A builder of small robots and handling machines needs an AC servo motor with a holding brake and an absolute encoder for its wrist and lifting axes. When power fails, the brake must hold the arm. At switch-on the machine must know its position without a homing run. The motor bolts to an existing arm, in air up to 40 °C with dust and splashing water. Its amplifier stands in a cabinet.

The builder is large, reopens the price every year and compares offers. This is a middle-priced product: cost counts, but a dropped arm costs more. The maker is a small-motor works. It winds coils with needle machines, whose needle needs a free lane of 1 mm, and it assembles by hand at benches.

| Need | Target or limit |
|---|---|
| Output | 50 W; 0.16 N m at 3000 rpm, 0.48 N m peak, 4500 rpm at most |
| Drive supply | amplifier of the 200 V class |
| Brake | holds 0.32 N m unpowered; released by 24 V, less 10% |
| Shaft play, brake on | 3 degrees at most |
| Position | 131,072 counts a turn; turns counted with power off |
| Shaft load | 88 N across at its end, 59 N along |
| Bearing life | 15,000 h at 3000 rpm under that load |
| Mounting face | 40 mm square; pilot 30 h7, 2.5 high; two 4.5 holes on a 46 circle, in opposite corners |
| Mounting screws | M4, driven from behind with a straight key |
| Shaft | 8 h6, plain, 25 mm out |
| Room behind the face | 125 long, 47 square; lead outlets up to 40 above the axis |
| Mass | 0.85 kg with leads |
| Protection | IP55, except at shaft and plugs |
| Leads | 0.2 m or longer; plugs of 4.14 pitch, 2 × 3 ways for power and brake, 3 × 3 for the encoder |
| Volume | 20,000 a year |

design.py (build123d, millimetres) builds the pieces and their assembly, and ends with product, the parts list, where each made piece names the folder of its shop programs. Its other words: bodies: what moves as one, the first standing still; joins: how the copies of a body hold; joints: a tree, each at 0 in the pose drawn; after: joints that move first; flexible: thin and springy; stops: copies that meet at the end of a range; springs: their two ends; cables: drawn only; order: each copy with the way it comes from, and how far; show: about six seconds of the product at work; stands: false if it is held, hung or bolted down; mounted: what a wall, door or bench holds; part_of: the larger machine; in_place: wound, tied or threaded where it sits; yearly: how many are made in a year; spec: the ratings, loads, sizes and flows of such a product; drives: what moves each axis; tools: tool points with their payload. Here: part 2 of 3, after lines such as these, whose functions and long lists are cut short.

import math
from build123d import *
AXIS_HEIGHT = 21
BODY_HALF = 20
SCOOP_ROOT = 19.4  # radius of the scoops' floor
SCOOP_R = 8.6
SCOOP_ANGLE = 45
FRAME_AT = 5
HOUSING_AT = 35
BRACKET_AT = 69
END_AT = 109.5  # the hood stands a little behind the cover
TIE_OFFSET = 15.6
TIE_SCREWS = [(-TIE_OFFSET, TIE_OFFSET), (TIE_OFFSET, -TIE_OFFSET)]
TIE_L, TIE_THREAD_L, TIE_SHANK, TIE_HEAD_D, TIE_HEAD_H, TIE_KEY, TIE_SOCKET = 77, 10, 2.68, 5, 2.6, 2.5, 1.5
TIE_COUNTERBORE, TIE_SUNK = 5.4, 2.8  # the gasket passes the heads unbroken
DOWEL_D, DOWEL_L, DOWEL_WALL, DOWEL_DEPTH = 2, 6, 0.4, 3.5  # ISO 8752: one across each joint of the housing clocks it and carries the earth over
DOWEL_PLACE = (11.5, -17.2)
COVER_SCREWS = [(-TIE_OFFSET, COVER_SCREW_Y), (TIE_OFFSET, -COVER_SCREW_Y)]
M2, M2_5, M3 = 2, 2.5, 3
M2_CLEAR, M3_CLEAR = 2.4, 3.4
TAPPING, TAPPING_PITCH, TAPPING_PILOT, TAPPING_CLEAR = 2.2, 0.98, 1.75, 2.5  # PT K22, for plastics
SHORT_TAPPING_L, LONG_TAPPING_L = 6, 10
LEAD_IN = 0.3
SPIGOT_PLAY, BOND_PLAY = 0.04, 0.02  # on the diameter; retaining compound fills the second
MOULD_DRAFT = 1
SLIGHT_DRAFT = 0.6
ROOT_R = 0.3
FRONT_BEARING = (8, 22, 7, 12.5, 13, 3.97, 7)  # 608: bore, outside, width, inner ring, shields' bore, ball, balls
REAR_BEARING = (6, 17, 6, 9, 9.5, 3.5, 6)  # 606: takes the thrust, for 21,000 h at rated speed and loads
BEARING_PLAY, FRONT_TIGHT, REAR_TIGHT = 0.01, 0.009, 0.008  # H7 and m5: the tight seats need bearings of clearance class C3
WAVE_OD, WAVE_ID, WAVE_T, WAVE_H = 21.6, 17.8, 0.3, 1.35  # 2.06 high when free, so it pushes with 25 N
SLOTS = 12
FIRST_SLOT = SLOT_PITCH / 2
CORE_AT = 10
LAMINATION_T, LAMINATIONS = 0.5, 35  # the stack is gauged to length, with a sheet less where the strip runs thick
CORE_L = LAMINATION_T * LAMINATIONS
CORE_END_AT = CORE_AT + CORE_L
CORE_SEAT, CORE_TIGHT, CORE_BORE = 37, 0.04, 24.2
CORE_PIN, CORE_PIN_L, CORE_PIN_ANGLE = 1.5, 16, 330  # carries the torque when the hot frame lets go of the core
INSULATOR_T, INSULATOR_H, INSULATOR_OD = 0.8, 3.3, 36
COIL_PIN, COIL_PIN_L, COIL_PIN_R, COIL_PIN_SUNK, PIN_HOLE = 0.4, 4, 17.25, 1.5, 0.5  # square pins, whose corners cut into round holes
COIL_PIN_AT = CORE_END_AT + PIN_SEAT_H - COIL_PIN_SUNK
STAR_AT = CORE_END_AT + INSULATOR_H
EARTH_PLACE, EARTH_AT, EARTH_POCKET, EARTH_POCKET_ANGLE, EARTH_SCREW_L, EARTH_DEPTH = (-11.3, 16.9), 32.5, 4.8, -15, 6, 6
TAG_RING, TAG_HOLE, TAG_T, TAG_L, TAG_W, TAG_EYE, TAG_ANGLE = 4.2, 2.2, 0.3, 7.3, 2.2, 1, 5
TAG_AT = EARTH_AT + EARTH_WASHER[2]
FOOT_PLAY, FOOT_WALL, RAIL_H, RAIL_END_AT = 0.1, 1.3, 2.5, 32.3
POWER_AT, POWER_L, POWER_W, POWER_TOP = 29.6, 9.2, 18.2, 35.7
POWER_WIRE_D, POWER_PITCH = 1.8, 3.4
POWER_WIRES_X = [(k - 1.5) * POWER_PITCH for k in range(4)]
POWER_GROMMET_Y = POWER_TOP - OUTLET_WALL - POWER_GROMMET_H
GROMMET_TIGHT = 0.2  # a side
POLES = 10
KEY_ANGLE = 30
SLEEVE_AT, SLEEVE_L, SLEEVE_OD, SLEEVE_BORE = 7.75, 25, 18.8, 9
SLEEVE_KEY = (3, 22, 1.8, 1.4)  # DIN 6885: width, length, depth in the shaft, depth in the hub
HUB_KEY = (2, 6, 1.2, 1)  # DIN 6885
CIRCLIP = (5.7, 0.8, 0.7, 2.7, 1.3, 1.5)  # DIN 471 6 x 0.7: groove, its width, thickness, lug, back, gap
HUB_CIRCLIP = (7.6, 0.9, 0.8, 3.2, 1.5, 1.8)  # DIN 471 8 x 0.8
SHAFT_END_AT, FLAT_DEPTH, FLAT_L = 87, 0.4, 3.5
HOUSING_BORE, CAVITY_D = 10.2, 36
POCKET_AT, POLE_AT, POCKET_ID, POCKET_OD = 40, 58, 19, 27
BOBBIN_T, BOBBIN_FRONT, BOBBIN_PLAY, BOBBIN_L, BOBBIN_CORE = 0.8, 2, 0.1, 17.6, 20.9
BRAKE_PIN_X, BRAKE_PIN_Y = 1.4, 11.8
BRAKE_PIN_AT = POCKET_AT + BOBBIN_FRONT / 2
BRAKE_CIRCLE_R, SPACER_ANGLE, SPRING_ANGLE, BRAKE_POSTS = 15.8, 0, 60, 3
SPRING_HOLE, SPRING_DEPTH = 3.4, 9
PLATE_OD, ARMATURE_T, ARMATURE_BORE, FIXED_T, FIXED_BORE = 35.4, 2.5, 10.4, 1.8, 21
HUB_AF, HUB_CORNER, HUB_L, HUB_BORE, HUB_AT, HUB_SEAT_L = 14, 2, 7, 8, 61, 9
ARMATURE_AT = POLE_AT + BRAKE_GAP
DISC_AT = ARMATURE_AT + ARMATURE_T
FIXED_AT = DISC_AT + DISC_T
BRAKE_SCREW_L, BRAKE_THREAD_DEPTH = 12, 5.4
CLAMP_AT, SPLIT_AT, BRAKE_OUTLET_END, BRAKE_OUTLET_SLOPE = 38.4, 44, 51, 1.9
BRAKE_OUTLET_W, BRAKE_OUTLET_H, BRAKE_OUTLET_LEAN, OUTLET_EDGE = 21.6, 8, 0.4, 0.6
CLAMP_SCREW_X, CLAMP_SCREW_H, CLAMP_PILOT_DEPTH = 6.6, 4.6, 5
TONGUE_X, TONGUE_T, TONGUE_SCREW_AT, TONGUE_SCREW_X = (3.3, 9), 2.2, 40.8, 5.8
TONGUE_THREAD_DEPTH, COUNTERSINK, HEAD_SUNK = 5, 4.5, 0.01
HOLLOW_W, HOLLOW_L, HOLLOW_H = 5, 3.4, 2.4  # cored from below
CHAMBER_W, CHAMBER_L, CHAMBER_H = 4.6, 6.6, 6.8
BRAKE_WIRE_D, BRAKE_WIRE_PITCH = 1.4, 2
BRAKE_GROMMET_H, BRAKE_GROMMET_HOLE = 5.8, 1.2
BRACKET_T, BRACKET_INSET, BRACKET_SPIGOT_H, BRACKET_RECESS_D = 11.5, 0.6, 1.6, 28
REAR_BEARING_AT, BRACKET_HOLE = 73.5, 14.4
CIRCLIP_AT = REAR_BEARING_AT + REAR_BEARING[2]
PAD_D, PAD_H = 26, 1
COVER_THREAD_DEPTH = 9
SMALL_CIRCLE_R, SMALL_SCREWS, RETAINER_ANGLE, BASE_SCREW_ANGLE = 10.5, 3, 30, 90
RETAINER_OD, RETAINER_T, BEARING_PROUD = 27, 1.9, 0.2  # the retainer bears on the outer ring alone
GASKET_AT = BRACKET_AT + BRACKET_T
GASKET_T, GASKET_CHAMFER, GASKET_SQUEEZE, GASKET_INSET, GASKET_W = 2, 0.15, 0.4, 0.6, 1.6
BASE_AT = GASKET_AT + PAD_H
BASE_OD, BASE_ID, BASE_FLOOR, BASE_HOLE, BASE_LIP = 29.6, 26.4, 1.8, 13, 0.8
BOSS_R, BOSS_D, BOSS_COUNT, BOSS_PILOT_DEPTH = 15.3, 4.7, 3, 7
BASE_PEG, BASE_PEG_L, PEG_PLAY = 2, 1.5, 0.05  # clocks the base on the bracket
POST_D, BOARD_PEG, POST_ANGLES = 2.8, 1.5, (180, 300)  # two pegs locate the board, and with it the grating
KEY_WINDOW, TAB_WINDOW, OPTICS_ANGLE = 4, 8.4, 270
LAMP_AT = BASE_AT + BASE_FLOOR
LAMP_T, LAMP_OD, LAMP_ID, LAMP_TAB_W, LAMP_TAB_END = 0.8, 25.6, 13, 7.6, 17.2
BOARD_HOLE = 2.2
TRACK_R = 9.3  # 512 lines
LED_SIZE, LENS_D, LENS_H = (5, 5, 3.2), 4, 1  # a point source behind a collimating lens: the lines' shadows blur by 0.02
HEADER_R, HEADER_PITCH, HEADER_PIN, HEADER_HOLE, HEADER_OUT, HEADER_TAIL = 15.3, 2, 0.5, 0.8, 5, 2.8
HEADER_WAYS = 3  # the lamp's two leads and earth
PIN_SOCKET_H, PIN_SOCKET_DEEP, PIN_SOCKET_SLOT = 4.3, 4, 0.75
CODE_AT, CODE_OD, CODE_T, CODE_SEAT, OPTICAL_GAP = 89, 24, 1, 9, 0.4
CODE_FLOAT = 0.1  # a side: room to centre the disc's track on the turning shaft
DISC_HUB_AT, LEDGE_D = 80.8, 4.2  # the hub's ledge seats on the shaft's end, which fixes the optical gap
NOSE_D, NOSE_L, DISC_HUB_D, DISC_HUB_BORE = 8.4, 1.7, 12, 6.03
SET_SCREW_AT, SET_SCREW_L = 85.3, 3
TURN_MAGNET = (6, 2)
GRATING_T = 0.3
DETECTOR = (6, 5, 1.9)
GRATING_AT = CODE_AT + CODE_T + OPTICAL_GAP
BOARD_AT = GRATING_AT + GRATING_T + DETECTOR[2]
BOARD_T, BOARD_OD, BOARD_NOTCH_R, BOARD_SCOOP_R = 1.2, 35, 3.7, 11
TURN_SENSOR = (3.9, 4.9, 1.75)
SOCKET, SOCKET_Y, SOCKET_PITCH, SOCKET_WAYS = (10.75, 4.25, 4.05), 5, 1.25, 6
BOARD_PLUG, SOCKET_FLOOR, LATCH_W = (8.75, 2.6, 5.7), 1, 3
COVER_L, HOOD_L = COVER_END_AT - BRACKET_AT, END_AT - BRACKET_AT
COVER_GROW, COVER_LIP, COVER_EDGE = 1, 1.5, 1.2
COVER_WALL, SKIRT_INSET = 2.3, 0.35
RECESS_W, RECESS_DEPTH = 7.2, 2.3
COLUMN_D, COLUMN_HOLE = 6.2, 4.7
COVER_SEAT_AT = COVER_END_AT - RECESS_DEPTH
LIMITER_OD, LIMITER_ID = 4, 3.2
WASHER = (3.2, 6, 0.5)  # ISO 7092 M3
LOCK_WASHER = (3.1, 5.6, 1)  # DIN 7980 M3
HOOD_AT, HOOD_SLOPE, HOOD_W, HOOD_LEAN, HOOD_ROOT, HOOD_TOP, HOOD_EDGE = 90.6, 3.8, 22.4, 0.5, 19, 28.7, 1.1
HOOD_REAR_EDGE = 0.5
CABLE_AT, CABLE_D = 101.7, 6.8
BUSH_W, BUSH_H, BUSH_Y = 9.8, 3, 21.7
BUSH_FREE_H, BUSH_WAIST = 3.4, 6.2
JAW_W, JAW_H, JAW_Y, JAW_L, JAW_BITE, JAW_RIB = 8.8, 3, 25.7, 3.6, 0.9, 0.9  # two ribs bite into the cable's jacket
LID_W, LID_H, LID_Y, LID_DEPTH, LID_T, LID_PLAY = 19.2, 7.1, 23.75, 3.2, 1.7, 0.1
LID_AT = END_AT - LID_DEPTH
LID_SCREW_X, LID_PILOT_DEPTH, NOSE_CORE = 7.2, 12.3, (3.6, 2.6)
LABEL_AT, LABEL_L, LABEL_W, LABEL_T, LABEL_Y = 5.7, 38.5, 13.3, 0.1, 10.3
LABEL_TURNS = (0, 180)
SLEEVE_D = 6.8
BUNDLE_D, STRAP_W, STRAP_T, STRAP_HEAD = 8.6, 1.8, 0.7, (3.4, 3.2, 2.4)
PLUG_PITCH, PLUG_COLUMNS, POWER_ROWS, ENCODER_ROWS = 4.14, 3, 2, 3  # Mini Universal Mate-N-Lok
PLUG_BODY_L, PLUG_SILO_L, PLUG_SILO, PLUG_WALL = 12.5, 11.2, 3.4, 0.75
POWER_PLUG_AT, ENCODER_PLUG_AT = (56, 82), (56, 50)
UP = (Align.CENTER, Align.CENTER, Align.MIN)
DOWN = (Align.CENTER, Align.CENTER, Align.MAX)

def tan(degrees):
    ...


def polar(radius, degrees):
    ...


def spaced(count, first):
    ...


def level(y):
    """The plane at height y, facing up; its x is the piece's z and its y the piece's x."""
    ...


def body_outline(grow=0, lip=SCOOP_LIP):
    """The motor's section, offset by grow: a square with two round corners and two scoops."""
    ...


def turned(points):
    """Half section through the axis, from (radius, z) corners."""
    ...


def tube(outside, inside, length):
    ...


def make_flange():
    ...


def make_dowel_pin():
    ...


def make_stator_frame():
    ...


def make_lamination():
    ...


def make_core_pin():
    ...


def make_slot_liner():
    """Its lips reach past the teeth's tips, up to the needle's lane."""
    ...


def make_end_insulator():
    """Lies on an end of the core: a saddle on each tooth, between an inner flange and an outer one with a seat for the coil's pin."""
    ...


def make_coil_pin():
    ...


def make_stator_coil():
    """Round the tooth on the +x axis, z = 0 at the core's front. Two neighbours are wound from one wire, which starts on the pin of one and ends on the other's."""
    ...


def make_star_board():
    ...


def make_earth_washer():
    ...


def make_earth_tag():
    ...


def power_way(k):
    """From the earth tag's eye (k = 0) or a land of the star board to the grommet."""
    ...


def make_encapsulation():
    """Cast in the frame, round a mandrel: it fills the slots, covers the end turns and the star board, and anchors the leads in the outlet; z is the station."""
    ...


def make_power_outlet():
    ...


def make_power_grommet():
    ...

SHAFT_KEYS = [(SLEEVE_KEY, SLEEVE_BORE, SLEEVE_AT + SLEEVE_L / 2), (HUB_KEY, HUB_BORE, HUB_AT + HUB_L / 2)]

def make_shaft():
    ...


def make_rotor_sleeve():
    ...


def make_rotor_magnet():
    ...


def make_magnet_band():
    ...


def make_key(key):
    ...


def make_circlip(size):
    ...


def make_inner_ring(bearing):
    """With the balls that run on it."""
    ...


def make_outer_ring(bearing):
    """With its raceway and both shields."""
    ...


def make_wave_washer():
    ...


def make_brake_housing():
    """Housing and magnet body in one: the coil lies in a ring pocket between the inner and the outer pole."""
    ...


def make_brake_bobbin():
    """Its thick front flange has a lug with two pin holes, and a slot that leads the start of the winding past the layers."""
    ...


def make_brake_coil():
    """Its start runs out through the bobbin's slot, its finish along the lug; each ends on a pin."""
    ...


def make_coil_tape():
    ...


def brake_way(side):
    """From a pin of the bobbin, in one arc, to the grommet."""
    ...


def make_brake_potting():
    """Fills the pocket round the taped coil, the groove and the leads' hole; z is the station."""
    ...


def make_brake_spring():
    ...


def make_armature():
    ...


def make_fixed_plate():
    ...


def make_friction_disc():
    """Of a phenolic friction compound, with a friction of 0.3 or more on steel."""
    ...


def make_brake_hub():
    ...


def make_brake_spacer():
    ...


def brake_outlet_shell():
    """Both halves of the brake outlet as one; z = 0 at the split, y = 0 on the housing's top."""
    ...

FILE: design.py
def tongues(play=0):
    inner, outer = TONGUE_X
    return [Pos(side * (inner + outer) / 2, (TONGUE_T + play) / 2) * Face.make_rect(outer - inner + 2 * play, TONGUE_T + play) for side in (-1, 1)]


def make_brake_outlet():
    """The rear half; its two tongues are screwed to the housing and lie under the clamp."""
    shell = brake_outlet_shell()
    with BuildPart() as outlet:
        add(shell)
        split(bisect_by=Plane.XY, keep=Keep.TOP)
        extrude(tongues(), CLAMP_AT - SPLIT_AT)
        with Locations(level(TONGUE_T)), Locations(*[(TONGUE_SCREW_AT - SPLIT_AT, side * TONGUE_SCREW_X) for side in (-1, 1)]):
            CounterSinkHole(M2_CLEAR / 2, COUNTERSINK / 2, TONGUE_T, 90)
        with Locations(*[(side * CLAMP_SCREW_X, CLAMP_SCREW_H) for side in (-1, 1)]):
            Cylinder(TAPPING_PILOT / 2, CLAMP_PILOT_DEPTH, align=UP, mode=Mode.SUBTRACT)
        with BuildSketch(level(0)), Locations(*[(CHAMBER_L / 2, side * CLAMP_SCREW_X) for side in (-1, 1)]):
            RectangleRounded(HOLLOW_L, HOLLOW_W, 0.6)
        extrude(amount=HOLLOW_H, taper=MOULD_DRAFT, mode=Mode.SUBTRACT)
    return outlet.part


def make_brake_outlet_clamp():
    shell = brake_outlet_shell()
    with BuildPart() as clamp:
        add(shell)
        split(bisect_by=Plane.XY, keep=Keep.BOTTOM)
        extrude(tongues(FOOT_PLAY), CLAMP_AT - SPLIT_AT, mode=Mode.SUBTRACT)
        with Locations(*[(side * CLAMP_SCREW_X, CLAMP_SCREW_H) for side in (-1, 1)]):
            Hole(TAPPING_CLEAR / 2)
    return clamp.part


def make_brake_grommet():
    """Lower than its chamber, so that it has room to swell when the clamp squeezes it."""
    with BuildPart() as grommet:
        with BuildSketch():
            RectangleRounded(CHAMBER_L + 2 * GROMMET_TIGHT, CHAMBER_W + 2 * GROMMET_TIGHT, 0.6)
        extrude(amount=BRAKE_GROMMET_H, taper=MOULD_DRAFT)
        with GridLocations(0, BRAKE_WIRE_PITCH, 1, 2):
            Hole(BRAKE_GROMMET_HOLE / 2)
    return grommet.part


# ======== Rear bracket
def bracket_bore():
    seat, front, floor = (REAR_BEARING[1] + BEARING_PLAY) / 2, REAR_BEARING_AT + BEARING_PROUD - BRACKET_AT, CIRCLIP_AT - BRACKET_AT
    return [(BRACKET_RECESS_D / 2, -BRACKET_SPIGOT_H), (BRACKET_RECESS_D / 2, front), (seat + LEAD_IN, front), (seat, front + LEAD_IN),
            (seat, floor), (BRACKET_HOLE / 2, floor), (BRACKET_HOLE / 2, BRACKET_T + PAD_H)]


def make_rear_bracket():
    """Carries the rear bearing, and walls the brake's dust off from the encoder."""
    spigot, top = (CAVITY_D - SPIGOT_PLAY) / 2, BRACKET_T + PAD_H
    with BuildPart() as bracket:
        extrude(body_outline(-BRACKET_INSET, 1), BRACKET_T)
        revolve(turned([(0, -BRACKET_SPIGOT_H), (spigot - LEAD_IN, -BRACKET_SPIGOT_H), (spigot, LEAD_IN - BRACKET_SPIGOT_H), (spigot, 1),
                        (PAD_D / 2, 1), (PAD_D / 2, top - LEAD_IN), (PAD_D / 2 - LEAD_IN, top), (0, top)]), Axis.Z)
        revolve(turned([(0, -BRACKET_SPIGOT_H), *bracket_bore(), (0, top)]), Axis.Z, mode=Mode.SUBTRACT)
        with PolarLocations(SMALL_CIRCLE_R, 2 * SMALL_SCREWS, RETAINER_ANGLE):  # retainer and encoder base, in turn
            Hole(M2 / 2)
        with Locations(*[(x, y, BRACKET_T) for x, y in TIE_SCREWS]):
            CounterBoreHole(M3_CLEAR / 2, TIE_COUNTERBORE / 2, TIE_SUNK)
        with Locations(*[(x, y, BRACKET_T) for x, y in COVER_SCREWS]):
            Cylinder(M3 / 2, COVER_THREAD_DEPTH, align=DOWN, mode=Mode.SUBTRACT)
        with Locations(DOWEL_PLACE):
            Hole(DOWEL_D / 2, DOWEL_DEPTH)
        with Locations((SMALL_CIRCLE_R, 0, top)):
            Hole(BASE_PEG / 2, BASE_PEG_L + 0.5)
    return bracket.part


def make_bearing_retainer():
    with BuildPart() as retainer:
        with BuildSketch():
            Circle(RETAINER_OD / 2)
            Circle(BRACKET_HOLE / 2, mode=Mode.SUBTRACT)
            with PolarLocations(SMALL_CIRCLE_R, SMALL_SCREWS, RETAINER_ANGLE):
                Circle(M2_CLEAR / 2, mode=Mode.SUBTRACT)
        extrude(amount=RETAINER_T)
    return retainer.part


def make_cover_gasket():
    outer, inner = body_outline(-GASKET_INSET, 1), body_outline(-GASKET_INSET - GASKET_W)
    with BuildPart() as gasket:
        with BuildSketch() as plan:
            add(outer)
            add(inner, mode=Mode.SUBTRACT)
            with Locations(*COVER_SCREWS):  # an eye seals each screw's hole
                Circle(COLUMN_D / 2 + 0.2)
                Circle(LIMITER_OD / 2, mode=Mode.SUBTRACT)
            fillet([v for v in plan.vertices() if any(abs((Vector(v) - Vector(at)).length - COLUMN_D / 2 - 0.2) < 0.01 for at in COVER_SCREWS) and abs(v.X) > TIE_OFFSET], 0.5)
        extrude(amount=GASKET_T)
        chamfer(gasket.faces().sort_by(Axis.Z)[-1].edges(), GASKET_CHAMFER)
    return gasket.part


# ======== Encoder
BOARD_PEGS = [polar(BOSS_R, angle) for angle in POST_ANGLES]
HEADER_PINS = [((k - (HEADER_WAYS - 1) / 2) * HEADER_PITCH, -HEADER_R) for k in range(HEADER_WAYS)]


def peg(hole, length):
    r = (hole - PEG_PLAY) / 2
    return Solid.revolve(turned([(0, 0), (r, 0), (r, length - LEAD_IN), (r - LEAD_IN, length), (0, length)]), 360, Axis.Z)


def make_encoder_base():
    """A cup that shields the disc and carries both boards."""
    height = BOARD_AT - BASE_AT
    lean = height * tan(MOULD_DRAFT)
    with BuildPart() as base:
        revolve(turned([(BASE_HOLE / 2, 0), ((PAD_D + SPIGOT_PLAY) / 2, 0), ((PAD_D + SPIGOT_PLAY) / 2, -BASE_LIP), (BASE_OD / 2, -BASE_LIP), (BASE_OD / 2, 0),
                        (BASE_OD / 2 - lean, height), (BASE_ID / 2 + lean, height), (BASE_ID / 2, BASE_FLOOR), (BASE_HOLE / 2, BASE_FLOOR)]), Axis.Z)
        fillet([e for e in base.edges().filter_by(GeomType.CIRCLE) if abs(e.radius - BASE_ID / 2) < 0.01], ROOT_R)
        with BuildSketch(), PolarLocations(BOSS_R, BOSS_COUNT):
            Circle(BOSS_D / 2)
        extrude(amount=height, taper=SLIGHT_DRAFT)
        with BuildSketch(), Locations(*BOARD_PEGS):
            Circle(POST_D / 2)
        extrude(amount=height, taper=SLIGHT_DRAFT)
        with Locations(*[(x, y, height) for x, y in BOARD_PEGS]):
            add(peg(BOARD_PEG, BOARD_T + LEAD_IN))
        with Locations(Location((SMALL_CIRCLE_R, 0, 0), (0, 180, 0))):
            add(peg(BASE_PEG, BASE_PEG_L))
        for angle, width in ((KEY_ANGLE, KEY_WINDOW), (OPTICS_ANGLE, TAB_WINDOW)):  # for the set screw's key and the lamp board's tab
            with BuildSketch(Plane.XY.offset(height)), PolarLocations(BASE_OD / 2 - 1, 1, angle):
                Rectangle(5, width + 2 * lean)
            extrude(amount=BASE_FLOOR - height, taper=SLIGHT_DRAFT, mode=Mode.SUBTRACT)
        with BuildSketch(Plane.XY.offset(height)), PolarLocations(BOSS_R, BOSS_COUNT):
            Circle(TAPPING_PILOT / 2)
        extrude(amount=-BOSS_PILOT_DEPTH, taper=SLIGHT_DRAFT, mode=Mode.SUBTRACT)
        with PolarLocations(SMALL_CIRCLE_R, SMALL_SCREWS, BASE_SCREW_ANGLE):
            Hole(M2_CLEAR / 2)
    return base.part


def make_lamp_board():
    with BuildPart() as board:
        with BuildSketch() as outline:
            Circle(LAMP_OD / 2)
            Rectangle(LAMP_TAB_W, LAMP_TAB_END, align=(Align.CENTER, Align.MAX))
            fillet([v for v in outline.vertices() if v.Y < -1], 0.5)
            Circle(LAMP_ID / 2, mode=Mode.SUBTRACT)
            with PolarLocations(SMALL_CIRCLE_R, SMALL_SCREWS, BASE_SCREW_ANGLE):
                Circle(BOARD_HOLE / 2, mode=Mode.SUBTRACT)
            with Locations(*HEADER_PINS):
                Circle(HEADER_HOLE / 2, mode=Mode.SUBTRACT)
        extrude(amount=LAMP_T)
    return board.part


def make_encoder_board():
    with BuildPart() as board:
        with BuildSketch():
            Circle(BOARD_OD / 2)
            with Locations(*COVER_SCREWS):
                Circle(BOARD_NOTCH_R, mode=Mode.SUBTRACT)
            with PolarLocations(SCOOP_ROOT + SCOOP_R, 2, SCOOP_ANGLE):
                Circle(BOARD_SCOOP_R, mode=Mode.SUBTRACT)
            with PolarLocations(BOSS_R, BOSS_COUNT):
                Circle(M2_CLEAR / 2, mode=Mode.SUBTRACT)
            with Locations(*BOARD_PEGS):
                Circle(BOARD_PEG / 2, mode=Mode.SUBTRACT)
            with Locations(*HEADER_PINS):
                Circle(HEADER_HOLE / 2, mode=Mode.SUBTRACT)
        extrude(amount=BOARD_T)
    return board.part


def disc_hub_profile():
    seat, end = CODE_AT - DISC_HUB_AT, CODE_AT + CODE_T - DISC_HUB_AT
    spigot = CODE_SEAT / 2 - CODE_FLOAT
    return [(NOSE_D / 2, 0), (NOSE_D / 2, NOSE_L), (DISC_HUB_D / 2, NOSE_L), (DISC_HUB_D / 2, seat), (spigot, seat), (spigot, end - LEAD_IN), (spigot - LEAD_IN, end)]


def disc_hub_bore():
    """The shaft's seat, the ledge and the turn magnet's pocket."""
    bore, ledge, end = DISC_HUB_BORE / 2, SHAFT_END_AT - DISC_HUB_AT, CODE_AT + CODE_T - DISC_HUB_AT
    floor = end - TURN_MAGNET[1]
    return [(bore + LEAD_IN, 0), (bore, LEAD_IN), (bore, ledge), (LEDGE_D / 2, ledge), (LEDGE_D / 2, floor), (bore, floor), (bore, end - LEAD_IN), (bore + LEAD_IN, end)]


def make_disc_hub():
    with BuildPart() as hub:
        revolve(turned(disc_hub_profile() + disc_hub_bore()[::-1]), Axis.Z)
        with BuildSketch(Plane.YZ), Locations((0, SET_SCREW_AT - DISC_HUB_AT)):
            Circle(M2_5 / 2)
        extrude(amount=DISC_HUB_D, mode=Mode.SUBTRACT)
    return hub.part


def make_code_disc():
    with BuildPart() as disc:
        Cylinder(CODE_OD / 2, CODE_T, align=UP)
        Hole(CODE_SEAT / 2)
        chamfer(disc.edges().filter_by(GeomType.CIRCLE), 0.15)
    return disc.part


def make_turn_magnet():
    with BuildPart() as magnet:
        Cylinder(TURN_MAGNET[0] / 2, TURN_MAGNET[1], align=UP)
        chamfer(magnet.edges().filter_by(GeomType.CIRCLE), 0.2)
    return magnet.part


def make_grating():
    """A glass plate whose chrome lines match the disc's tracks."""
    return make_chip((*DETECTOR[:2], GRATING_T))


def make_chip(size):
    with BuildPart() as chip:
        Box(*size, align=UP)
        chamfer(chip.edges().filter_by(Axis.Z), 0.3)
    return chip.part


def make_led():
    radius = (LENS_D ** 2 / 4 + LENS_H ** 2) / (2 * LENS_H)
    with BuildPart() as led:
        with Locations((0, 0, LED_SIZE[2] + LENS_H - radius)):
            Sphere(radius)
        split(bisect_by=Plane.XY.offset(LED_SIZE[2]))
        Box(*LED_SIZE, align=UP)
    return led.part


def make_pin_header():
    """Its tails are trimmed after soldering."""
    with BuildPart() as header:
        Box(HEADER_WAYS * HEADER_PITCH, HEADER_PITCH, HEADER_PITCH, align=UP)
        with BuildSketch(Plane.XY.offset(HEADER_PITCH + HEADER_OUT)), GridLocations(HEADER_PITCH, 0, HEADER_WAYS, 1):
            Rectangle(HEADER_PIN, HEADER_PIN)
        extrude(amount=-HEADER_OUT - HEADER_PITCH - LAMP_T - 0.5)
    return header.part


def make_pin_socket():
    with BuildPart() as socket:
        Box(HEADER_WAYS * HEADER_PITCH, HEADER_PITCH, PIN_SOCKET_H, align=UP)
        with GridLocations(HEADER_PITCH, 0, HEADER_WAYS, 1):
            Box(HEADER_PIN, HEADER_PIN, HEADER_TAIL, align=DOWN)
            with Locations((0, 0, PIN_SOCKET_H)):
                Box(PIN_SOCKET_SLOT, HEADER_PIN, PIN_SOCKET_DEEP, align=DOWN, mode=Mode.SUBTRACT)  # two blades lie on the pin
    return socket.part


def make_board_socket():
    with BuildPart() as socket:
        Box(*SOCKET, align=UP)
        with BuildSketch(Plane.XY.offset(SOCKET_FLOOR)):
            Rectangle(BOARD_PLUG[0] + 0.1, BOARD_PLUG[1] + 0.1)
            Rectangle(LATCH_W + 0.1, SOCKET[1], align=(Align.CENTER, Align.MIN))  # keyway for the latch
        extrude(amount=SOCKET[2], mode=Mode.SUBTRACT)
    return socket.part


def make_board_plug():
    with BuildPart() as plug:
        with BuildSketch():
            Rectangle(*BOARD_PLUG[:2])
            Rectangle(LATCH_W, SOCKET[1] / 2, align=(Align.CENTER, Align.MIN))
        extrude(amount=BOARD_PLUG[2])
        with Locations((0, 0, BOARD_PLUG[2])), GridLocations(SOCKET_PITCH, 0, SOCKET_WAYS, 1):
            Cylinder(0.5, 1.5, align=DOWN, mode=Mode.SUBTRACT)
    return plug.part


def cover_room():
    """The cover's inside: a skirt round the bracket, a ledge on the gasket, and two columns for the screws."""
    ledge, deep = BRACKET_T + GASKET_T - GASKET_SQUEEZE, COVER_L - COVER_WALL
    pad = COVER_L - RECESS_DEPTH - COVER_WALL
    with BuildPart(mode=Mode.PRIVATE) as room:
        extrude(body_outline(-SKIRT_INSET, 1), ledge, taper=SLIGHT_DRAFT)
        extrude(Pos(Z=ledge) * body_outline(COVER_GROW - COVER_WALL - ledge * tan(MOULD_DRAFT), 1), deep - ledge, taper=MOULD_DRAFT)
        fillet(room.faces().sort_by(Axis.Z)[-1].edges(), 2 * ROOT_R)
        for width, start in ((COLUMN_D, ledge), (RECESS_W + 3, pad)):
            with BuildSketch(Plane.XY.offset(deep)):
                for x, y in COVER_SCREWS:
                    SlotCenterPoint((1.5 * x, y), (x, y), width + 2 * (deep - start) * tan(SLIGHT_DRAFT))
            extrude(amount=start - deep, taper=SLIGHT_DRAFT, mode=Mode.SUBTRACT)
    return room.part


def hood_pocket():
    """Open to the rear: the grommet's room, over it the jaw's way to the cable's saddle, and the clamp's seat with its pilot holes."""
    rooms = [(BUSH_W + 2 * LID_PLAY, BUSH_H, BUSH_Y, CABLE_AT - BUSH_W / 2), (JAW_W + 2 * LID_PLAY, JAW_H + 2 * LID_PLAY, JAW_Y, CABLE_AT),
             (LID_W + 2 * LID_PLAY, LID_H + 2 * LID_PLAY, LID_Y, LID_AT)]
    with BuildPart(mode=Mode.PRIVATE) as pocket:
        for width, height, y, floor in rooms:
            with BuildSketch(Plane.XY.offset(HOOD_L)), Locations((0, y)):
                RectangleRounded(width, height, 0.6)
            extrude(amount=floor - END_AT, taper=SLIGHT_DRAFT)
        with BuildSketch(Plane.XY.offset(HOOD_L - LID_DEPTH)):
            with Locations((0, LID_Y)), GridLocations(2 * LID_SCREW_X, 0, 2, 1):
                Circle(TAPPING_PILOT / 2)
            with Locations((0, BUSH_Y)), GridLocations(NOSE_CORE[0] + COVER_WALL, 0, 2, 1):  # core out the hood's nose, beside a rib that stops the grommet
                RectangleRounded(*NOSE_CORE, 0.6)
        extrude(amount=-LID_PILOT_DEPTH, taper=SLIGHT_DRAFT)
    return pocket.part


def cover_skin():
    """The cover's outside, with its hood and the recesses for its screws."""
    with BuildPart(mode=Mode.PRIVATE) as hood:
        for y, front, lean in ((HOOD_ROOT, HOOD_AT, 0), (HOOD_TOP, HOOD_AT + HOOD_SLOPE, HOOD_LEAN)):
            with BuildSketch(level(y)), Locations(((front + END_AT) / 2 - BRACKET_AT, 0)):
                Rectangle(END_AT - front, HOOD_W - 2 * lean)
        loft(ruled=True)
        fillet([e for e in hood.edges() if e.center().Y > HOOD_ROOT + 1 and e.center().Z < HOOD_L - 1], HOOD_EDGE)
        fillet([e for e in hood.edges() if e.center().Y > HOOD_ROOT + 1 and e.center().Z > HOOD_L - 0.1], HOOD_REAR_EDGE)
    with BuildPart(mode=Mode.PRIVATE) as skin:
        extrude(body_outline(COVER_GROW, COVER_LIP + COVER_L * tan(MOULD_DRAFT)), COVER_L, taper=MOULD_DRAFT)
        fillet(skin.faces().sort_by(Axis.Z)[-1].edges(), COVER_EDGE)
        add(hood.part)
        with BuildSketch(Plane.XY.offset(COVER_L)):
            for x, y in COVER_SCREWS:
                SlotCenterPoint((1.5 * x, y), (x, y), RECESS_W)
        extrude(amount=-RECESS_DEPTH, taper=2, mode=Mode.SUBTRACT)
    return skin.part


def make_encoder_cover():
    skin, room, pocket = cover_skin(), cover_room(), hood_pocket()
    with BuildPart() as cover:
        add(skin)
        add([room, pocket], mode=Mode.SUBTRACT)
        with BuildSketch(Plane.XY.offset(COVER_SEAT_AT - BRACKET_AT)), Locations(*COVER_SCREWS):
            Circle(COLUMN_HOLE / 2)
        extrude(amount=BRACKET_T + RECESS_DEPTH - COVER_L, taper=SLIGHT_DRAFT, mode=Mode.SUBTRACT)
        with BuildSketch(level(HOOD_TOP)), Locations((CABLE_AT - BRACKET_AT, 0)):
            Circle(CABLE_D / 2 + 0.1)
        extrude(amount=-HOOD_TOP / 2, mode=Mode.SUBTRACT)
    return cover.part


def make_cover_sleeve():
    """Takes the screw's force past the plastic, and so sets the gasket's squeeze."""
    return tube(LIMITER_OD, LIMITER_ID, COVER_SEAT_AT - GASKET_AT)


def make_cable_clamp():
    """Closes the hood; its ribbed jaw presses the cable's jacket into the saddle, the front half of the hood's hole."""
    jaw, cable = JAW_Y - LID_Y, CABLE_AT - LID_AT
    with BuildPart() as clamp:
        with BuildSketch():
            RectangleRounded(LID_W - LID_PLAY, LID_H - LID_PLAY, 0.6)
            with GridLocations(2 * LID_SCREW_X, 0, 2, 1):
                Circle(TAPPING_CLEAR / 2, mode=Mode.SUBTRACT)
        extrude(amount=LID_T)
        with BuildSketch(), Locations((0, jaw)):
            RectangleRounded(JAW_W - LID_PLAY, JAW_H - LID_PLAY, 0.6)
        extrude(amount=-JAW_L, taper=MOULD_DRAFT)
        with Locations(level(jaw)):
            with Locations((cable - JAW_BITE, 0)):
                Cylinder(CABLE_D / 2, JAW_H, mode=Mode.SUBTRACT)
            with Locations((cable, 0)):  # between the ribs
                Cylinder(CABLE_D / 2, JAW_H - 2 * JAW_RIB, mode=Mode.SUBTRACT)
    return clamp.part


def make_encoder_grommet():
    """Its ends seal on the floor and the roof of its room, its waist on the cable."""
    top, outer = BUSH_FREE_H / 2, BUSH_W / 2
    half = [(BUSH_WAIST / 2, 0), (CABLE_D / 2, top), (outer - 2 * LEAD_IN, top), (outer - 0.1, top - 2 * LEAD_IN), (outer, 0)]
    with BuildPart() as grommet:
        revolve(turned(half + [(r, -z) for r, z in half[-2:0:-1]]), Axis.Z)
    return grommet.part


# ======== Labels, ties, plugs and screws
def make_label():
    with BuildPart() as label:
        with BuildSketch():
            RectangleRounded(LABEL_L, LABEL_W, 0.5)
        extrude(amount=LABEL_T)
    return label.part


def make_cable_tie():
    with BuildPart() as tie:
        Cylinder(BUNDLE_D / 2 + STRAP_T, STRAP_W)
        with Locations((0, (BUNDLE_D + STRAP_HEAD[2]) / 2)):
            Box(STRAP_HEAD[0], STRAP_HEAD[2], STRAP_HEAD[1])
        Hole(BUNDLE_D / 2)
    return tie.part


def make_plug(rows):
    """A latched nylon plug, three ways wide; the wires enter at z = 0, and each contact stands in a silo, keyed in the lowest row."""
    width, height = PLUG_COLUMNS * PLUG_PITCH + 2 * PLUG_WALL, rows * PLUG_PITCH + 2 * PLUG_WALL
    with BuildPart() as plug:
        Box(width, height, PLUG_BODY_L, align=UP)
        with BuildSketch(Plane.XY.offset(PLUG_BODY_L)) as silos:
            with GridLocations(PLUG_PITCH, PLUG_PITCH, PLUG_COLUMNS, rows):
                Rectangle(PLUG_SILO, PLUG_SILO)
            chamfer(silos.vertices().group_by(Axis.Y)[0], 0.8)
            with GridLocations(PLUG_PITCH, PLUG_PITCH, PLUG_COLUMNS, rows):
                Circle(1.1, mode=Mode.SUBTRACT)
        extrude(amount=PLUG_SILO_L)
        with GridLocations(PLUG_PITCH, PLUG_PITCH, PLUG_COLUMNS, rows):
            Cylinder(1.4, 3, align=UP, mode=Mode.SUBTRACT)
        with BuildSketch(Plane.YZ), Locations((height / 2, 0)):  # latch
            Polygon((0, 8), (2, 8), (2.6, 3), (3.6, 3), (3, 9), (3, 20), (0.6, 18), (2, 18), (2, 10), (0, 10), align=None)
        extrude(amount=2, both=True)
    return plug.part


def make_pan_screw(d, length, head_d, head_h):
    with BuildPart() as screw:
        Cylinder(head_d / 2, head_h, align=UP)
        fillet(screw.edges().sort_by(Axis.Z)[-1], head_h / 2)
        Cylinder(d / 2, length, align=DOWN)
        chamfer(screw.edges().sort_by(Axis.Z)[0], 0.12 * d)
        with BuildSketch(Plane.XY.offset(head_h)):
            Rectangle(d, d / 5)
            Rectangle(d / 5, d)
        extrude(amount=-head_h / 2, mode=Mode.SUBTRACT)
    return screw.part


def make_socket_screw(profile, key, depth):
    """From its half section, with a hexagon socket in the top."""
    with BuildPart() as screw:
        revolve(turned(profile), Axis.Z)
        with BuildSketch(screw.faces().sort_by(Axis.Z)[-1]):
            RegularPolygon(key / 2, 6, major_radius=False)
        extrude(amount=-depth, mode=Mode.SUBTRACT)
    return screw.part


def tie_screw_head():
    shank, head = TIE_SHANK / 2, TIE_HEAD_D / 2
    return [(shank, -0.2), (shank + 0.2, 0), (head - 0.2, 0), (head, 0.2), (head, TIE_HEAD_H - LEAD_IN), (head - LEAD_IN, TIE_HEAD_H), (0, TIE_HEAD_H)]


def make_tie_screw():
    """Runs from the rear bracket to the flange; its shank stays at the size from which the thread is rolled."""
    thread = [(0, -TIE_L), (M3 / 2 - LEAD_IN, -TIE_L), (M3 / 2, LEAD_IN - TIE_L), (M3 / 2, TIE_THREAD_L - TIE_L), (TIE_SHANK / 2, TIE_THREAD_L - TIE_L)]
    return make_socket_screw(thread + tie_screw_head(), TIE_KEY, TIE_SOCKET)


def make_outlet_screw():
    return make_socket_screw([(0, -6), (0.8, -6), (1, -5.8), (1, -1.24), (2.24, 0), (0, 0)], 1.3, 0.85)


def make_set_screw():
    return make_socket_screw([(0, -SET_SCREW_L), (0.95, -SET_SCREW_L), (1.25, 0.3 - SET_SCREW_L), (1.25, 0), (0, 0)], 1.3, 1.2)


def make_washer(size):
    return tube(size[1], size[0], size[2])


def make_lock_washer():
    ring = make_washer(LOCK_WASHER)
    with BuildPart() as washer:
        add(ring)
        with Locations(Location((LOCK_WASHER[1] / 2, 0, LOCK_WASHER[2] / 2), (30, 0, 0))):
            Box(LOCK_WASHER[1] / 2, 0.2, 4 * LOCK_WASHER[2], mode=Mode.SUBTRACT)
    return washer.part


# ======== Places
MOTOR = Location(Plane((0, 0, AXIS_HEIGHT), x_dir=(0, 1, 0), z_dir=(1, 0, 0)))
FLIP = Rot(0, 180, 0)
UPRIGHT = Location(level(0))
RADIAL = Location(Plane((0, 0, 0), x_dir=(0, 0, -1), z_dir=(1, 0, 0)))


def station(at, x=0, y=0, turn=0):
    return MOTOR * Location((x, y, at), (0, 0, turn))


def spot(at, x=0, y=0):
    return Vector(at, x, AXIS_HEIGHT + y)


def circle_of(at, radius, count, first):
    return [station(at, *polar(radius, angle)) for angle in spaced(count, first)]


def headings(points):
    """The direction of a lead at each of its points."""
    legs = [(b - a).normalized() for a, b in zip(points, points[1:])]
    return [legs[0], *((a + b).normalized() for a, b in zip(legs, legs[1:])), legs[-1]]


# The power sleeve's way, and at each point the side on which the brake wires run along it.
SLEEVE_WAY = [Vector(p) for p in [(7.5, 8, 78), (-3, 15, 80), (-17, 25, 80), (-33, 38, 78), (-47, 52, 71.5), (-55.5, 63, 61), (-55.5, 73, 48.5),
                                  (-47, 80, 38), (-32, 84, 29.5), (-15, 84, 23), (5, 83, 15), (28, 82, 8)]]
BRAKE_SIDES = [(0, -3, -10), (-4, -8, -6), (-6, -8, 0), (-4, -4, 8), (-5, 0, 8), (-2, 7, 6), (7, 5, 5), (5, -1, 8), (3, -5, 8), (0, -10, 3), (0, -10, 0), (0, -10, 0)]
SLEEVE_HEADINGS = headings(SLEEVE_WAY)
BESIDE = [(Vector(s) - way * way.dot(Vector(s))).normalized() for s, way in zip(BRAKE_SIDES, SLEEVE_HEADINGS)]
TIED = (0, 4, 6)
ENCODER_WAY = [spot(CABLE_AT, 0, HOOD_ROOT - 2), spot(CABLE_AT, 0, JAW_Y + JAW_H / 2), spot(CABLE_AT, 0, HOOD_TOP), *(Vector(p) for p in [
    (96.8, 1, 59.6), (84.5, 4, 68), (65, 10, 75.5), (43, 18, 80), (22, 26, 80.5), (6, 32, 78), (-11.5, 39, 72), (-27, 45, 62),
    (-34.5, 49, 50), (-33.5, 52, 37.5), (-26, 53, 26.5), (-15, 52, 19.5), (5, 51, 12), (30, 50, 7)])]
ENCODER_HEADINGS = headings(ENCODER_WAY)


def tie_place(k):
    centre = SLEEVE_WAY[k] + BESIDE[k] * (BUNDLE_D - SLEEVE_D) / 2
    return Location(Plane(centre, x_dir=Vector(0, 0, 1).cross(SLEEVE_HEADINGS[k]), z_dir=SLEEVE_HEADINGS[k]))


def plug_place(where, rows):
    return Location(Plane((*where, rows * PLUG_PITCH / 2 + PLUG_WALL), x_dir=(0, 1, 0), z_dir=(1, 0, 0)))


def plug_way(where, rows, column, row):
    """The last two points of a wire, into one way of a plug."""
    return [(plug_place(where, rows) * Pos((column - 1) * PLUG_PITCH, (row - (rows - 1) / 2) * PLUG_PITCH, z)).position for z in (-4, 2.5)]


def lead(d, finish, points, ways=None):
    ways = ways or headings(points)
    return {"d": d, "finish": finish, "through": [["stator", [round(v, 2) for v in p], [round(v, 3) for v in w]] for p, w in zip(points, ways)]}


def potted(way):
    """The points and the directions of a lead's way through its resin, in the product's frame."""
    return [spot(p.Z, p.X, p.Y) for p, _ in way], [Vector(u.Z, u.X, u.Y) for _, u in way]


def power_lead(k, finish, column, row):
    """From its terminal up through the resin and the outlet, along in the sleeve and out to the plug."""
    x, (inside, inside_ways) = POWER_WIRES_X[k], potted(power_way(k))
    up, across = [(-1, -1), (1, -1), (1, 1), (-1, 1)][k]
    rise = [spot(POWER_AT, x, POWER_TOP), Vector(27 + up * 0.5, x * 0.8 + 0.8, 64.3 + up * 0.5), Vector(19 + up * 0.6, x * 0.4 + 2.5, 71.5 + up * 0.9)]
    core = [p + way.cross(Vector(0, 0, 1)).normalized() * across * 1.05 + way.cross(Vector(0, 0, 1)).cross(way).normalized() * up * 1.05
            for p, way in zip(SLEEVE_WAY, SLEEVE_HEADINGS)]
    points = rise + core + plug_way(POWER_PLUG_AT, POWER_ROWS, column, row)
    return lead(POWER_WIRE_D, finish, inside + points, [*inside_ways, Vector(0, 0, 1), *headings(points)[1:]])

def brake_lead(side):
    inside, inside_ways = potted(brake_way(side))
    top = spot(SPLIT_AT, side * BRAKE_WIRE_PITCH / 2, BODY_HALF + BRAKE_OUTLET_H)
    bow = [Vector(p) + Vector(0.4, 0.7, 0.4) * side * spread for p, spread in [((42, 1, 57.5), 1.2), ((36.5, 3, 64), 0.9), ((28, 6, 67), 0.8), ((18, 8, 68.5), 0.9)]]
    along = [p + out * (SLEEVE_D + BRAKE_WIRE_D) / 2 + way.cross(out) * side * BRAKE_WIRE_D / 2 for p, out, way in zip(SLEEVE_WAY, BESIDE, SLEEVE_HEADINGS)]
    points = [top] + bow + along + plug_way(POWER_PLUG_AT, POWER_ROWS, 0, (side + 1) // 2)
    return lead(BRAKE_WIRE_D, "black plastic", inside + points, [*inside_ways, Vector(0, 0, 1), *headings(points)[1:]])


def encoder_core(k, finish):
    """From the board's plug into the jacket, and at the far end out of it to the nine-way plug; the last is the sleeved drain wire of the cable's screen."""
    x, plug = (k - (SOCKET_WAYS - 1) / 2) * SOCKET_PITCH, BOARD_AT + BOARD_T + SOCKET_FLOOR + BOARD_PLUG[2]
    u, v = polar(1.6, 180 + [0, 60, -60, 120, -120, 180][k])
    inner = [spot(plug - 1.5, x, SOCKET_Y), spot(plug + 3, x, SOCKET_Y + 4.5), spot(CABLE_AT + v, u, HOOD_ROOT - 2.5)]
    ways = ENCODER_HEADINGS
    core = [p + Vector(0, u, 0) + Vector(0, 1, 0).cross(way) * v for p, way in zip(ENCODER_WAY, ways)]
    outer = plug_way(ENCODER_PLUG_AT, ENCODER_ROWS, *[(0, 0), (1, 0), (0, 2), (1, 2), (2, 2), (2, 0)][k])
    return lead(1, finish, inner + core[2:] + outer, [Vector(1, 0, 0), ways[0], ways[0], *ways[2:], Vector(1, 0, 0), Vector(1, 0, 0)])


def copies(name, count):
    return [f"{name}-{k + 1}" for k in range(count)]


def put(names, way, travel, **more):
    return {"put": [names] if isinstance(names, str) else names, "from": way, "travel": travel, **more}


def tapped(d, pitch, start, end):
    return {"male": False, "d": d, "pitch": pitch, "from": list(start), "to": list(end)}


if __name__ == "__main__":
    lamination, liner, insulator, coil = make_lamination(), make_slot_liner(), make_end_insulator(), make_stator_coil()
    magnet, spring, spacer, label, tie = make_rotor_magnet(), make_brake_spring(), make_brake_spacer(), make_label(), make_cable_tie()
    dowel, coil_pin = make_dowel_pin(), make_coil_pin()
    small_screw, brake_screw, cover_screw = make_pan_screw(M2, 6, 4, 1.6), make_pan_screw(M2, BRAKE_SCREW_L, 4, 1.6), make_pan_screw(M3, 35, 5.6, 2.4)
    short_tapping, long_tapping = (make_pan_screw(TAPPING, length, 3.9, 1.5) for length in (SHORT_TAPPING_L, LONG_TAPPING_L))
    retainer_screw, cover_sleeve = make_pan_screw(M2, 5, 4, 1.6), make_cover_sleeve()
    tie_screw, outlet_screw, washer, lock_washer = make_tie_screw(), make_outlet_screw(), make_washer(WASHER), make_lock_washer()
    rotor = Rot(0, 0, KEY_ANGLE)
    keys = [station(at) * rotor * Pos(seat / 2 - key[2]) * RADIAL for key, seat, at in SHAFT_KEYS]
    assembly = Compound(children=[
        station(0) * make_flange(),  # Flange-1
        station(-WAVE_H) * make_wave_washer(),  # Wave washer-1
        station(0) * make_outer_ring(FRONT_BEARING),  # Front bearing outer ring-1
        station(0) * make_inner_ring(FRONT_BEARING),  # Front bearing inner ring-1
        station(FRAME_AT) * make_stator_frame(),  # Stator frame-1
        *[station(at, *DOWEL_PLACE) * dowel for at in (FRAME_AT, HOUSING_AT, BRACKET_AT)],  # Dowel pin
        *[station(CORE_AT + k * LAMINATION_T) * lamination for k in range(LAMINATIONS)],  # Lamination
        station(CORE_AT + (CORE_L - CORE_PIN_L) / 2, *polar(CORE_SEAT / 2, CORE_PIN_ANGLE)) * make_core_pin(),  # Core pin-1
        *[station(CORE_AT - INSULATOR_T, turn=angle) * liner for angle in spaced(SLOTS, FIRST_SLOT)],  # Slot liner
        station(CORE_AT) * FLIP * insulator,  # End insulator-1
        station(CORE_END_AT) * insulator,  # End insulator-2
        *[place * coil_pin for place in circle_of(COIL_PIN_AT, COIL_PIN_R, SLOTS, 0)],  # Coil pin
        *[station(CORE_AT, turn=angle) * coil for angle in spaced(SLOTS, 0)],  # Stator coil
        station(0) * make_encapsulation(),  # Encapsulation-1
        station(STAR_AT) * make_star_board(),  # Star board-1
        station(EARTH_AT, *EARTH_PLACE) * make_earth_washer(),  # Earth washer-1
        station(TAG_AT, *EARTH_PLACE, TAG_ANGLE) * make_earth_tag(),  # Earth tag-1
        station(TAG_AT + TAG_T, *EARTH_PLACE) * make_pan_screw(M2, EARTH_SCREW_L, 4, 1.6),  # Earth screw-1
        station(POWER_AT, 0, BODY_HALF) * make_power_outlet(),  # Power outlet-1
        station(POWER_AT, 0, POWER_GROMMET_Y) * UPRIGHT * make_power_grommet(),  # Power grommet-1
        station(0) * rotor * make_shaft(),  # Shaft-1
        keys[0] * make_key(SLEEVE_KEY),  # Sleeve key-1
        station(SLEEVE_AT) * rotor * make_rotor_sleeve(),  # Rotor sleeve-1
        *[station(SLEEVE_AT, turn=angle) * magnet for angle in spaced(POLES, KEY_ANGLE)],  # Rotor magnet
        station(SLEEVE_AT) * make_magnet_band(),  # Magnet band-1
        station(HOUSING_AT) * make_brake_housing(),  # Brake housing-1
        station(POCKET_AT) * make_brake_bobbin(),  # Brake bobbin-1
        *[station(BRAKE_PIN_AT, side * BRAKE_PIN_X, BRAKE_PIN_Y) * UPRIGHT * coil_pin for side in (-1, 1)],  # Brake pin
        station(POCKET_AT + BOBBIN_FRONT) * make_brake_coil(),  # Brake coil-1
        station(POCKET_AT + BOBBIN_FRONT + ROOT_R) * make_coil_tape(),  # Coil tape-1
        station(0) * make_brake_potting(),  # Brake potting-1
        *[place * spring for place in circle_of(POLE_AT - SPRING_DEPTH, BRAKE_CIRCLE_R, BRAKE_POSTS, SPRING_ANGLE)],  # Brake spring
        *[place * spacer for place in circle_of(POLE_AT, BRAKE_CIRCLE_R, BRAKE_POSTS, SPACER_ANGLE)],  # Brake spacer
        station(ARMATURE_AT) * make_armature(),  # Armature-1
        keys[1] * make_key(HUB_KEY),  # Hub key-1
        station(HUB_AT) * rotor * make_brake_hub(),  # Brake hub-1
        station(HUB_AT + HUB_L) * rotor * make_circlip(HUB_CIRCLIP),  # Hub circlip-1
        station(DISC_AT) * rotor * make_friction_disc(),  # Friction disc-1
        station(FIXED_AT) * make_fixed_plate(),  # Fixed plate-1
        *[place * brake_screw for place in circle_of(FIXED_AT + FIXED_T, BRAKE_CIRCLE_R, BRAKE_POSTS, SPACER_ANGLE)],  # Brake screw
        station(SPLIT_AT, 0, BODY_HALF) * make_brake_outlet(),  # Brake outlet-1
        *[station(TONGUE_SCREW_AT, side * TONGUE_SCREW_X, BODY_HALF + TONGUE_T - HEAD_SUNK) * UPRIGHT * outlet_screw for side in (-1, 1)],  # Outlet screw
        station(SPLIT_AT, 0, BODY_HALF) * UPRIGHT * make_brake_grommet(),  # Brake grommet-1
        station(SPLIT_AT, 0, BODY_HALF) * make_brake_outlet_clamp(),  # Brake outlet clamp-1
        *[station(CLAMP_AT, side * CLAMP_SCREW_X, BODY_HALF + CLAMP_SCREW_H) * FLIP * long_tapping for side in (-1, 1)],  # Outlet clamp screw
        station(BRACKET_AT) * make_rear_bracket(),  # Rear bracket-1
        station(REAR_BEARING_AT) * make_outer_ring(REAR_BEARING),  # Rear bearing outer ring-1
        station(REAR_BEARING_AT) * make_inner_ring(REAR_BEARING),  # Rear bearing inner ring-1
        station(CIRCLIP_AT) * rotor * make_circlip(CIRCLIP),  # Circlip-1
        station(REAR_BEARING_AT - RETAINER_T) * make_bearing_retainer(),  # Bearing retainer-1
        *[place * FLIP * retainer_screw for place in circle_of(REAR_BEARING_AT - RETAINER_T, SMALL_CIRCLE_R, SMALL_SCREWS, RETAINER_ANGLE)],  # Retainer screw
        *[station(GASKET_AT - TIE_SUNK, x, y) * tie_screw for x, y in TIE_SCREWS],  # Tie screw
        station(BASE_AT) * make_encoder_base(),  # Encoder base-1
        station(LAMP_AT) * make_lamp_board(),  # Lamp board-1
        station(LAMP_AT + LAMP_T, 0, -TRACK_R) * make_led(),  # Lamp-1
        station(LAMP_AT + LAMP_T, 0, -HEADER_R) * make_pin_header(),  # Pin header-1
        *[place * small_screw for place in circle_of(LAMP_AT + LAMP_T, SMALL_CIRCLE_R, SMALL_SCREWS, BASE_SCREW_ANGLE)],  # Base screw
        station(DISC_HUB_AT) * rotor * make_disc_hub(),  # Disc hub-1
        station(SET_SCREW_AT) * rotor * Pos(REAR_BEARING[0] / 2 - FLAT_DEPTH + SET_SCREW_L) * RADIAL * make_set_screw(),  # Set screw-1
        station(CODE_AT) * make_code_disc(),  # Code disc-1
        station(CODE_AT + CODE_T - TURN_MAGNET[1]) * make_turn_magnet(),  # Turn magnet-1
        station(GRATING_AT, 0, -TRACK_R) * make_grating(),  # Grating-1
        station(BOARD_AT, 0, -TRACK_R) * FLIP * make_chip(DETECTOR),  # Photodiode array-1
        station(BOARD_AT) * FLIP * make_chip(TURN_SENSOR),  # Turn sensor-1
        station(BOARD_AT, 0, -HEADER_R) * FLIP * make_pin_socket(),  # Pin socket-1
        station(BOARD_AT) * make_encoder_board(),  # Encoder board-1
        *[place * short_tapping for place in circle_of(BOARD_AT + BOARD_T, BOSS_R, BOSS_COUNT, 0)],  # Board screw
        station(BOARD_AT + BOARD_T, 0, SOCKET_Y) * make_board_socket(),  # Board socket-1
        station(BOARD_AT + BOARD_T + SOCKET_FLOOR, 0, SOCKET_Y) * make_board_plug(),  # Board plug-1
        station(GASKET_AT) * make_cover_gasket(),  # Cover gasket-1
        station(BRACKET_AT) * make_encoder_cover(),  # Encoder cover-1
        station(CABLE_AT, 0, BUSH_Y) * UPRIGHT * make_encoder_grommet(),  # Encoder grommet-1
        station(LID_AT, 0, LID_Y) * make_cable_clamp(),  # Cable clamp-1
        *[station(LID_AT + LID_T, side * LID_SCREW_X, LID_Y) * long_tapping for side in (-1, 1)],  # Cable clamp screw
        *[station(GASKET_AT, x, y) * cover_sleeve for x, y in COVER_SCREWS],  # Cover sleeve
        *[station(COVER_SEAT_AT, x, y) * washer for x, y in COVER_SCREWS],  # Washer
        *[station(COVER_SEAT_AT + WASHER[2], x, y) * lock_washer for x, y in COVER_SCREWS],  # Lock washer
        *[station(COVER_SEAT_AT + WASHER[2] + LOCK_WASHER[2], x, y) * cover_screw for x, y in COVER_SCREWS],  # Cover screw
        *[station(LABEL_AT + LABEL_L / 2, turn=turn) * Pos(-BODY_HALF, LABEL_Y) * Rot(0, -90, 0) * label for turn in LABEL_TURNS],  # Label
        *[tie_place(k) * tie for k in TIED],  # Cable tie
        plug_place(POWER_PLUG_AT, POWER_ROWS) * make_plug(POWER_ROWS),  # Power plug-1
        plug_place(ENCODER_PLUG_AT, ENCODER_ROWS) * make_plug(ENCODER_ROWS),  # Encoder plug-1
    ])

REAR, FRONT, ABOVE, BELOW = [1, 0, 0], [-1, 0, 0], [0, 0, 1], [0, 0, -1]
KEYWARD = [0, *polar(1, KEY_ANGLE)]
STACK, COILS, LINERS, MAGNETS = copies("Lamination", LAMINATIONS), copies("Stator coil", SLOTS), copies("Slot liner", SLOTS), copies("Rotor magnet", POLES)
COIL_PINS, BRAKE_PINS, DOWELS = copies("Coil pin", SLOTS), copies("Brake pin", 2), copies("Dowel pin", 3)
HOUSINGS = ["Flange-1", "Stator frame-1", "Brake housing-1", "Rear bracket-1"]
BLACK_PBT = {"material": "PBT-GF30 V0", "finish": "#26272a plastic"}
BEARING_608 = {"bought": "deep-groove ball bearing 608-ZZ C3, 8 x 22 x 7, greased", "material": "bearing steel 100Cr6", "finish": "bright steel"}
BEARING_606 = {**BEARING_608, "bought": "deep-groove ball bearing 606-ZZ C3, 6 x 17 x 6, greased"}
TERMINAL_PIN = {"bought": "square terminal pin 0.4 x 0.4 x 4, tinned bronze", "material": "phosphor bronze", "finish": "tinned", "grams": 0.006}
SHORT_TAPPING, LONG_TAPPING = ({"bought": f"thread-forming screw for plastics PT K22 x {length}, pan head, WN 1412", "material": "steel", "finish": "blackened steel",
                                "grams": grams, "threads": [{"male": True, "d": TAPPING, "pitch": -TAPPING_PITCH, "from": [0, 0, 0], "to": [0, 0, -length]}]}
                               for length, grams in ((SHORT_TAPPING_L, 0.25), (LONG_TAPPING_L, 0.35)))
NBR = {"material": "rubber NBR", "finish": "black rubber"}

product = {
    "name": "AC servo motor with holding brake, 50 W, 40 mm flange",
    "yearly": 20000,
    "part_of": "robot axis",
    "stands": False,
    "mounted": ["Flange-1"],
    "pieces": {
        "Flange": {"folder": "flange", "material": "aluminium A380", "finish": "aluminium",
                   "threads": [tapped(M3, 0.5, (x, y, FRAME_AT), (x, y, 0)) for x, y in TIE_SCREWS]},
        "Stator frame": {"folder": "stator_frame", "material": "aluminium 6063-T6", "finish": "#33363c paint"},
        "Dowel pin": {"bought": "slotted spring pin ISO 8752 2 x 6, heavy duty, 2.82 kN", "material": "spring steel", "finish": "bright steel", "grams": 0.087, "flexible": True},
        "Lamination": {"folder": "lamination", "material": "electrical steel M400-50A", "finish": "steel"},
        "Core pin": {"bought": "ISO2338 1.5x16"},
        "Slot liner": {"bought": "polyester insulating film 0.15, class B, from the reel, folded into the slot", "material": "PET", "finish": "white plastic", "grams": 0.06,
                       "flexible": True},
        "End insulator": {"folder": "end_insulator", "material": "PBT-GF30 V0", "finish": "#e8e4d8 plastic"},
        "Coil pin": TERMINAL_PIN,
        "Stator coil": {"bought": "enamelled copper wire 0.224, class 155, 66 turns wound on the tooth", "material": "copper", "finish": "copper", "grams": 1.2},
        "Encapsulation": {"bought": "mineral-filled polyester potting resin", "material": "resin", "finish": "#4a4a48 plastic", "grams": 7.7},
        "Star board": {"folder": "star_board", "material": "FR4", "finish": "green plastic"},
        "Earth washer": {"bought": "toothed lock washer DIN 6798 A 2.2, 2.2 x 4.5 x 0.3", "material": "spring steel", "finish": "zinc steel", "grams": 0.025},
        "Earth tag": {"bought": "solder tag M2, straight, short tail", "material": "brass, tinned", "finish": "tinned", "grams": 0.05},
        "Earth screw": {"bought": "ISO7045 M2x6"},
        "Power outlet": {"folder": "power_outlet", **BLACK_PBT},
        "Power grommet": {"folder": "power_grommet", **NBR},
        "Shaft": {"folder": "shaft", "material": "steel C45", "finish": "bright steel"},
        "Sleeve key": {"bought": "parallel key DIN6885 A 3 x 3 x 22, steel C45", "material": "steel C45", "finish": "bright steel", "grams": 1.5},
        "Hub key": {"bought": "parallel key DIN6885 A 2 x 2 x 6, steel C45", "material": "steel C45", "finish": "bright steel", "grams": 0.17},
        "Rotor sleeve": {"folder": "rotor_sleeve", "material": "sintered steel", "finish": "steel"},
        "Rotor magnet": {"bought": "neodymium arc magnet N38SH, R11.6 x R9.4 x 31 degrees x 22", "material": "neodymium", "finish": "nickel", "grams": 2.05},
        "Magnet band": {"bought": "aramid and epoxy banding tape, wound and cured", "material": "aramid", "finish": "#c9a23a plastic", "grams": 0.45},
        "Front bearing outer ring": {**BEARING_608, "grams": 7.5},
        "Front bearing inner ring": {**BEARING_608, "grams": 4.5},
        "Rear bearing outer ring": {**BEARING_606, "grams": 3.7},
        "Rear bearing inner ring": {**BEARING_606, "grams": 2.2},
        "Circlip": {"bought": "shaft circlip DIN 471 6 x 0.7, groove 5.7 x 0.8", "material": "spring steel", "finish": "blackened spring steel", "grams": 0.143, "flexible": True},
        "Hub circlip": {"bought": "shaft circlip DIN 471 8 x 0.8, groove 7.6 x 0.9", "material": "spring steel", "finish": "blackened spring steel", "grams": 0.235, "flexible": True},
        "Wave washer": {"bought": "wave spring washer for bearing 608, 21.6 x 17.8 x 0.3, 2.06 high, 35 N/mm", "material": "spring steel", "finish": "bright steel", "grams": 0.277, "flexible": True},
        "Brake housing": {"folder": "brake_housing", "material": "sintered steel", "finish": "#232324 paint"},
        "Brake bobbin": {"folder": "brake_bobbin", "material": "PBT-GF30 V0", "finish": "#e8e4d8 plastic"},
        "Brake pin": TERMINAL_PIN,
        "Brake coil": {"bought": "enamelled copper wire 0.15, 1270 turns wound on the bobbin: brake coil 24 V 6.3 W", "material": "copper", "finish": "copper", "grams": 15.5},
        "Coil tape": {"bought": "polyester insulating tape 0.05, class B, two turns", "material": "PET", "finish": "yellow plastic", "grams": 0.17},
        "Brake potting": {"bought": "epoxy potting resin, class F", "material": "resin", "finish": "#4a4a48 plastic", "grams": 1.1},
        "Brake spring": {"folder": "brake_spring", "material": "spring steel", "finish": "bright steel"},
        "Brake spacer": {"folder": "brake_spacer", "material": "stainless steel 304", "finish": "stainless steel"},
        "Armature": {"folder": "armature", "material": "steel DC01", "finish": "zinc steel"},
        "Brake hub": {"folder": "brake_hub", "material": "sintered steel", "finish": "steel"},
        "Friction disc": {"folder": "friction_disc", "material": "bakelite", "finish": "#6b4a2f plastic"},
        "Fixed plate": {"folder": "fixed_plate", "material": "steel DC01", "finish": "zinc steel"},
        "Brake screw": {"bought": "ISO7045 M2x12"},
        "Brake outlet": {"folder": "brake_outlet", **BLACK_PBT},
        "Outlet screw": {"bought": "ISO10642 M2x6"},
        "Brake grommet": {"folder": "brake_grommet", **NBR},
        "Brake outlet clamp": {"folder": "brake_outlet_clamp", **BLACK_PBT},
        "Outlet clamp screw": LONG_TAPPING,
        "Rear bracket": {"folder": "rear_bracket", "material": "sintered steel", "finish": "blackened steel"},
        "Bearing retainer": {"folder": "bearing_retainer", "material": "galvanised steel DX51D", "finish": "zinc steel"},
        "Retainer screw": {"bought": "ISO7045 M2x5"},
        "Tie screw": {"folder": "tie_screw", "material": "bolt steel 23MnB4", "finish": "blackened steel",
                      "threads": [{"male": True, "d": M3, "pitch": 0.5, "from": [0, 0, -TIE_L], "to": [0, 0, TIE_THREAD_L - TIE_L]}]},
        "Encoder base": {"folder": "encoder_base", "material": "PPS-GF40", "finish": "#3a3430 plastic"},
        "Lamp board": {"folder": "lamp_board", "material": "FR4", "finish": "green plastic"},
        "Lamp": {"bought": "point-source infrared LED for encoders, with collimating lens, beam 4 mm within 1.5 degrees, 1.5 V 20 mA", "material": "epoxy", "finish": "clear", "grams": 0.12},
        "Pin header": {"bought": "board-to-board connector, pin header 1x3, 2 mm pitch, straight, pins 5 long, 1 A", "material": "brass", "finish": "black plastic", "grams": 0.09},
        "Pin socket": {"bought": "board-to-board connector, female pin header 1x3, 2 mm pitch, 4.3 mm high, 1 A", "material": "pbt, glass-filled", "finish": "black plastic", "grams": 0.08},
        "Base screw": {"bought": "ISO7045 M2x6"},
        "Disc hub": {"folder": "disc_hub", "material": "aluminium 6061-T6", "finish": "aluminium"},
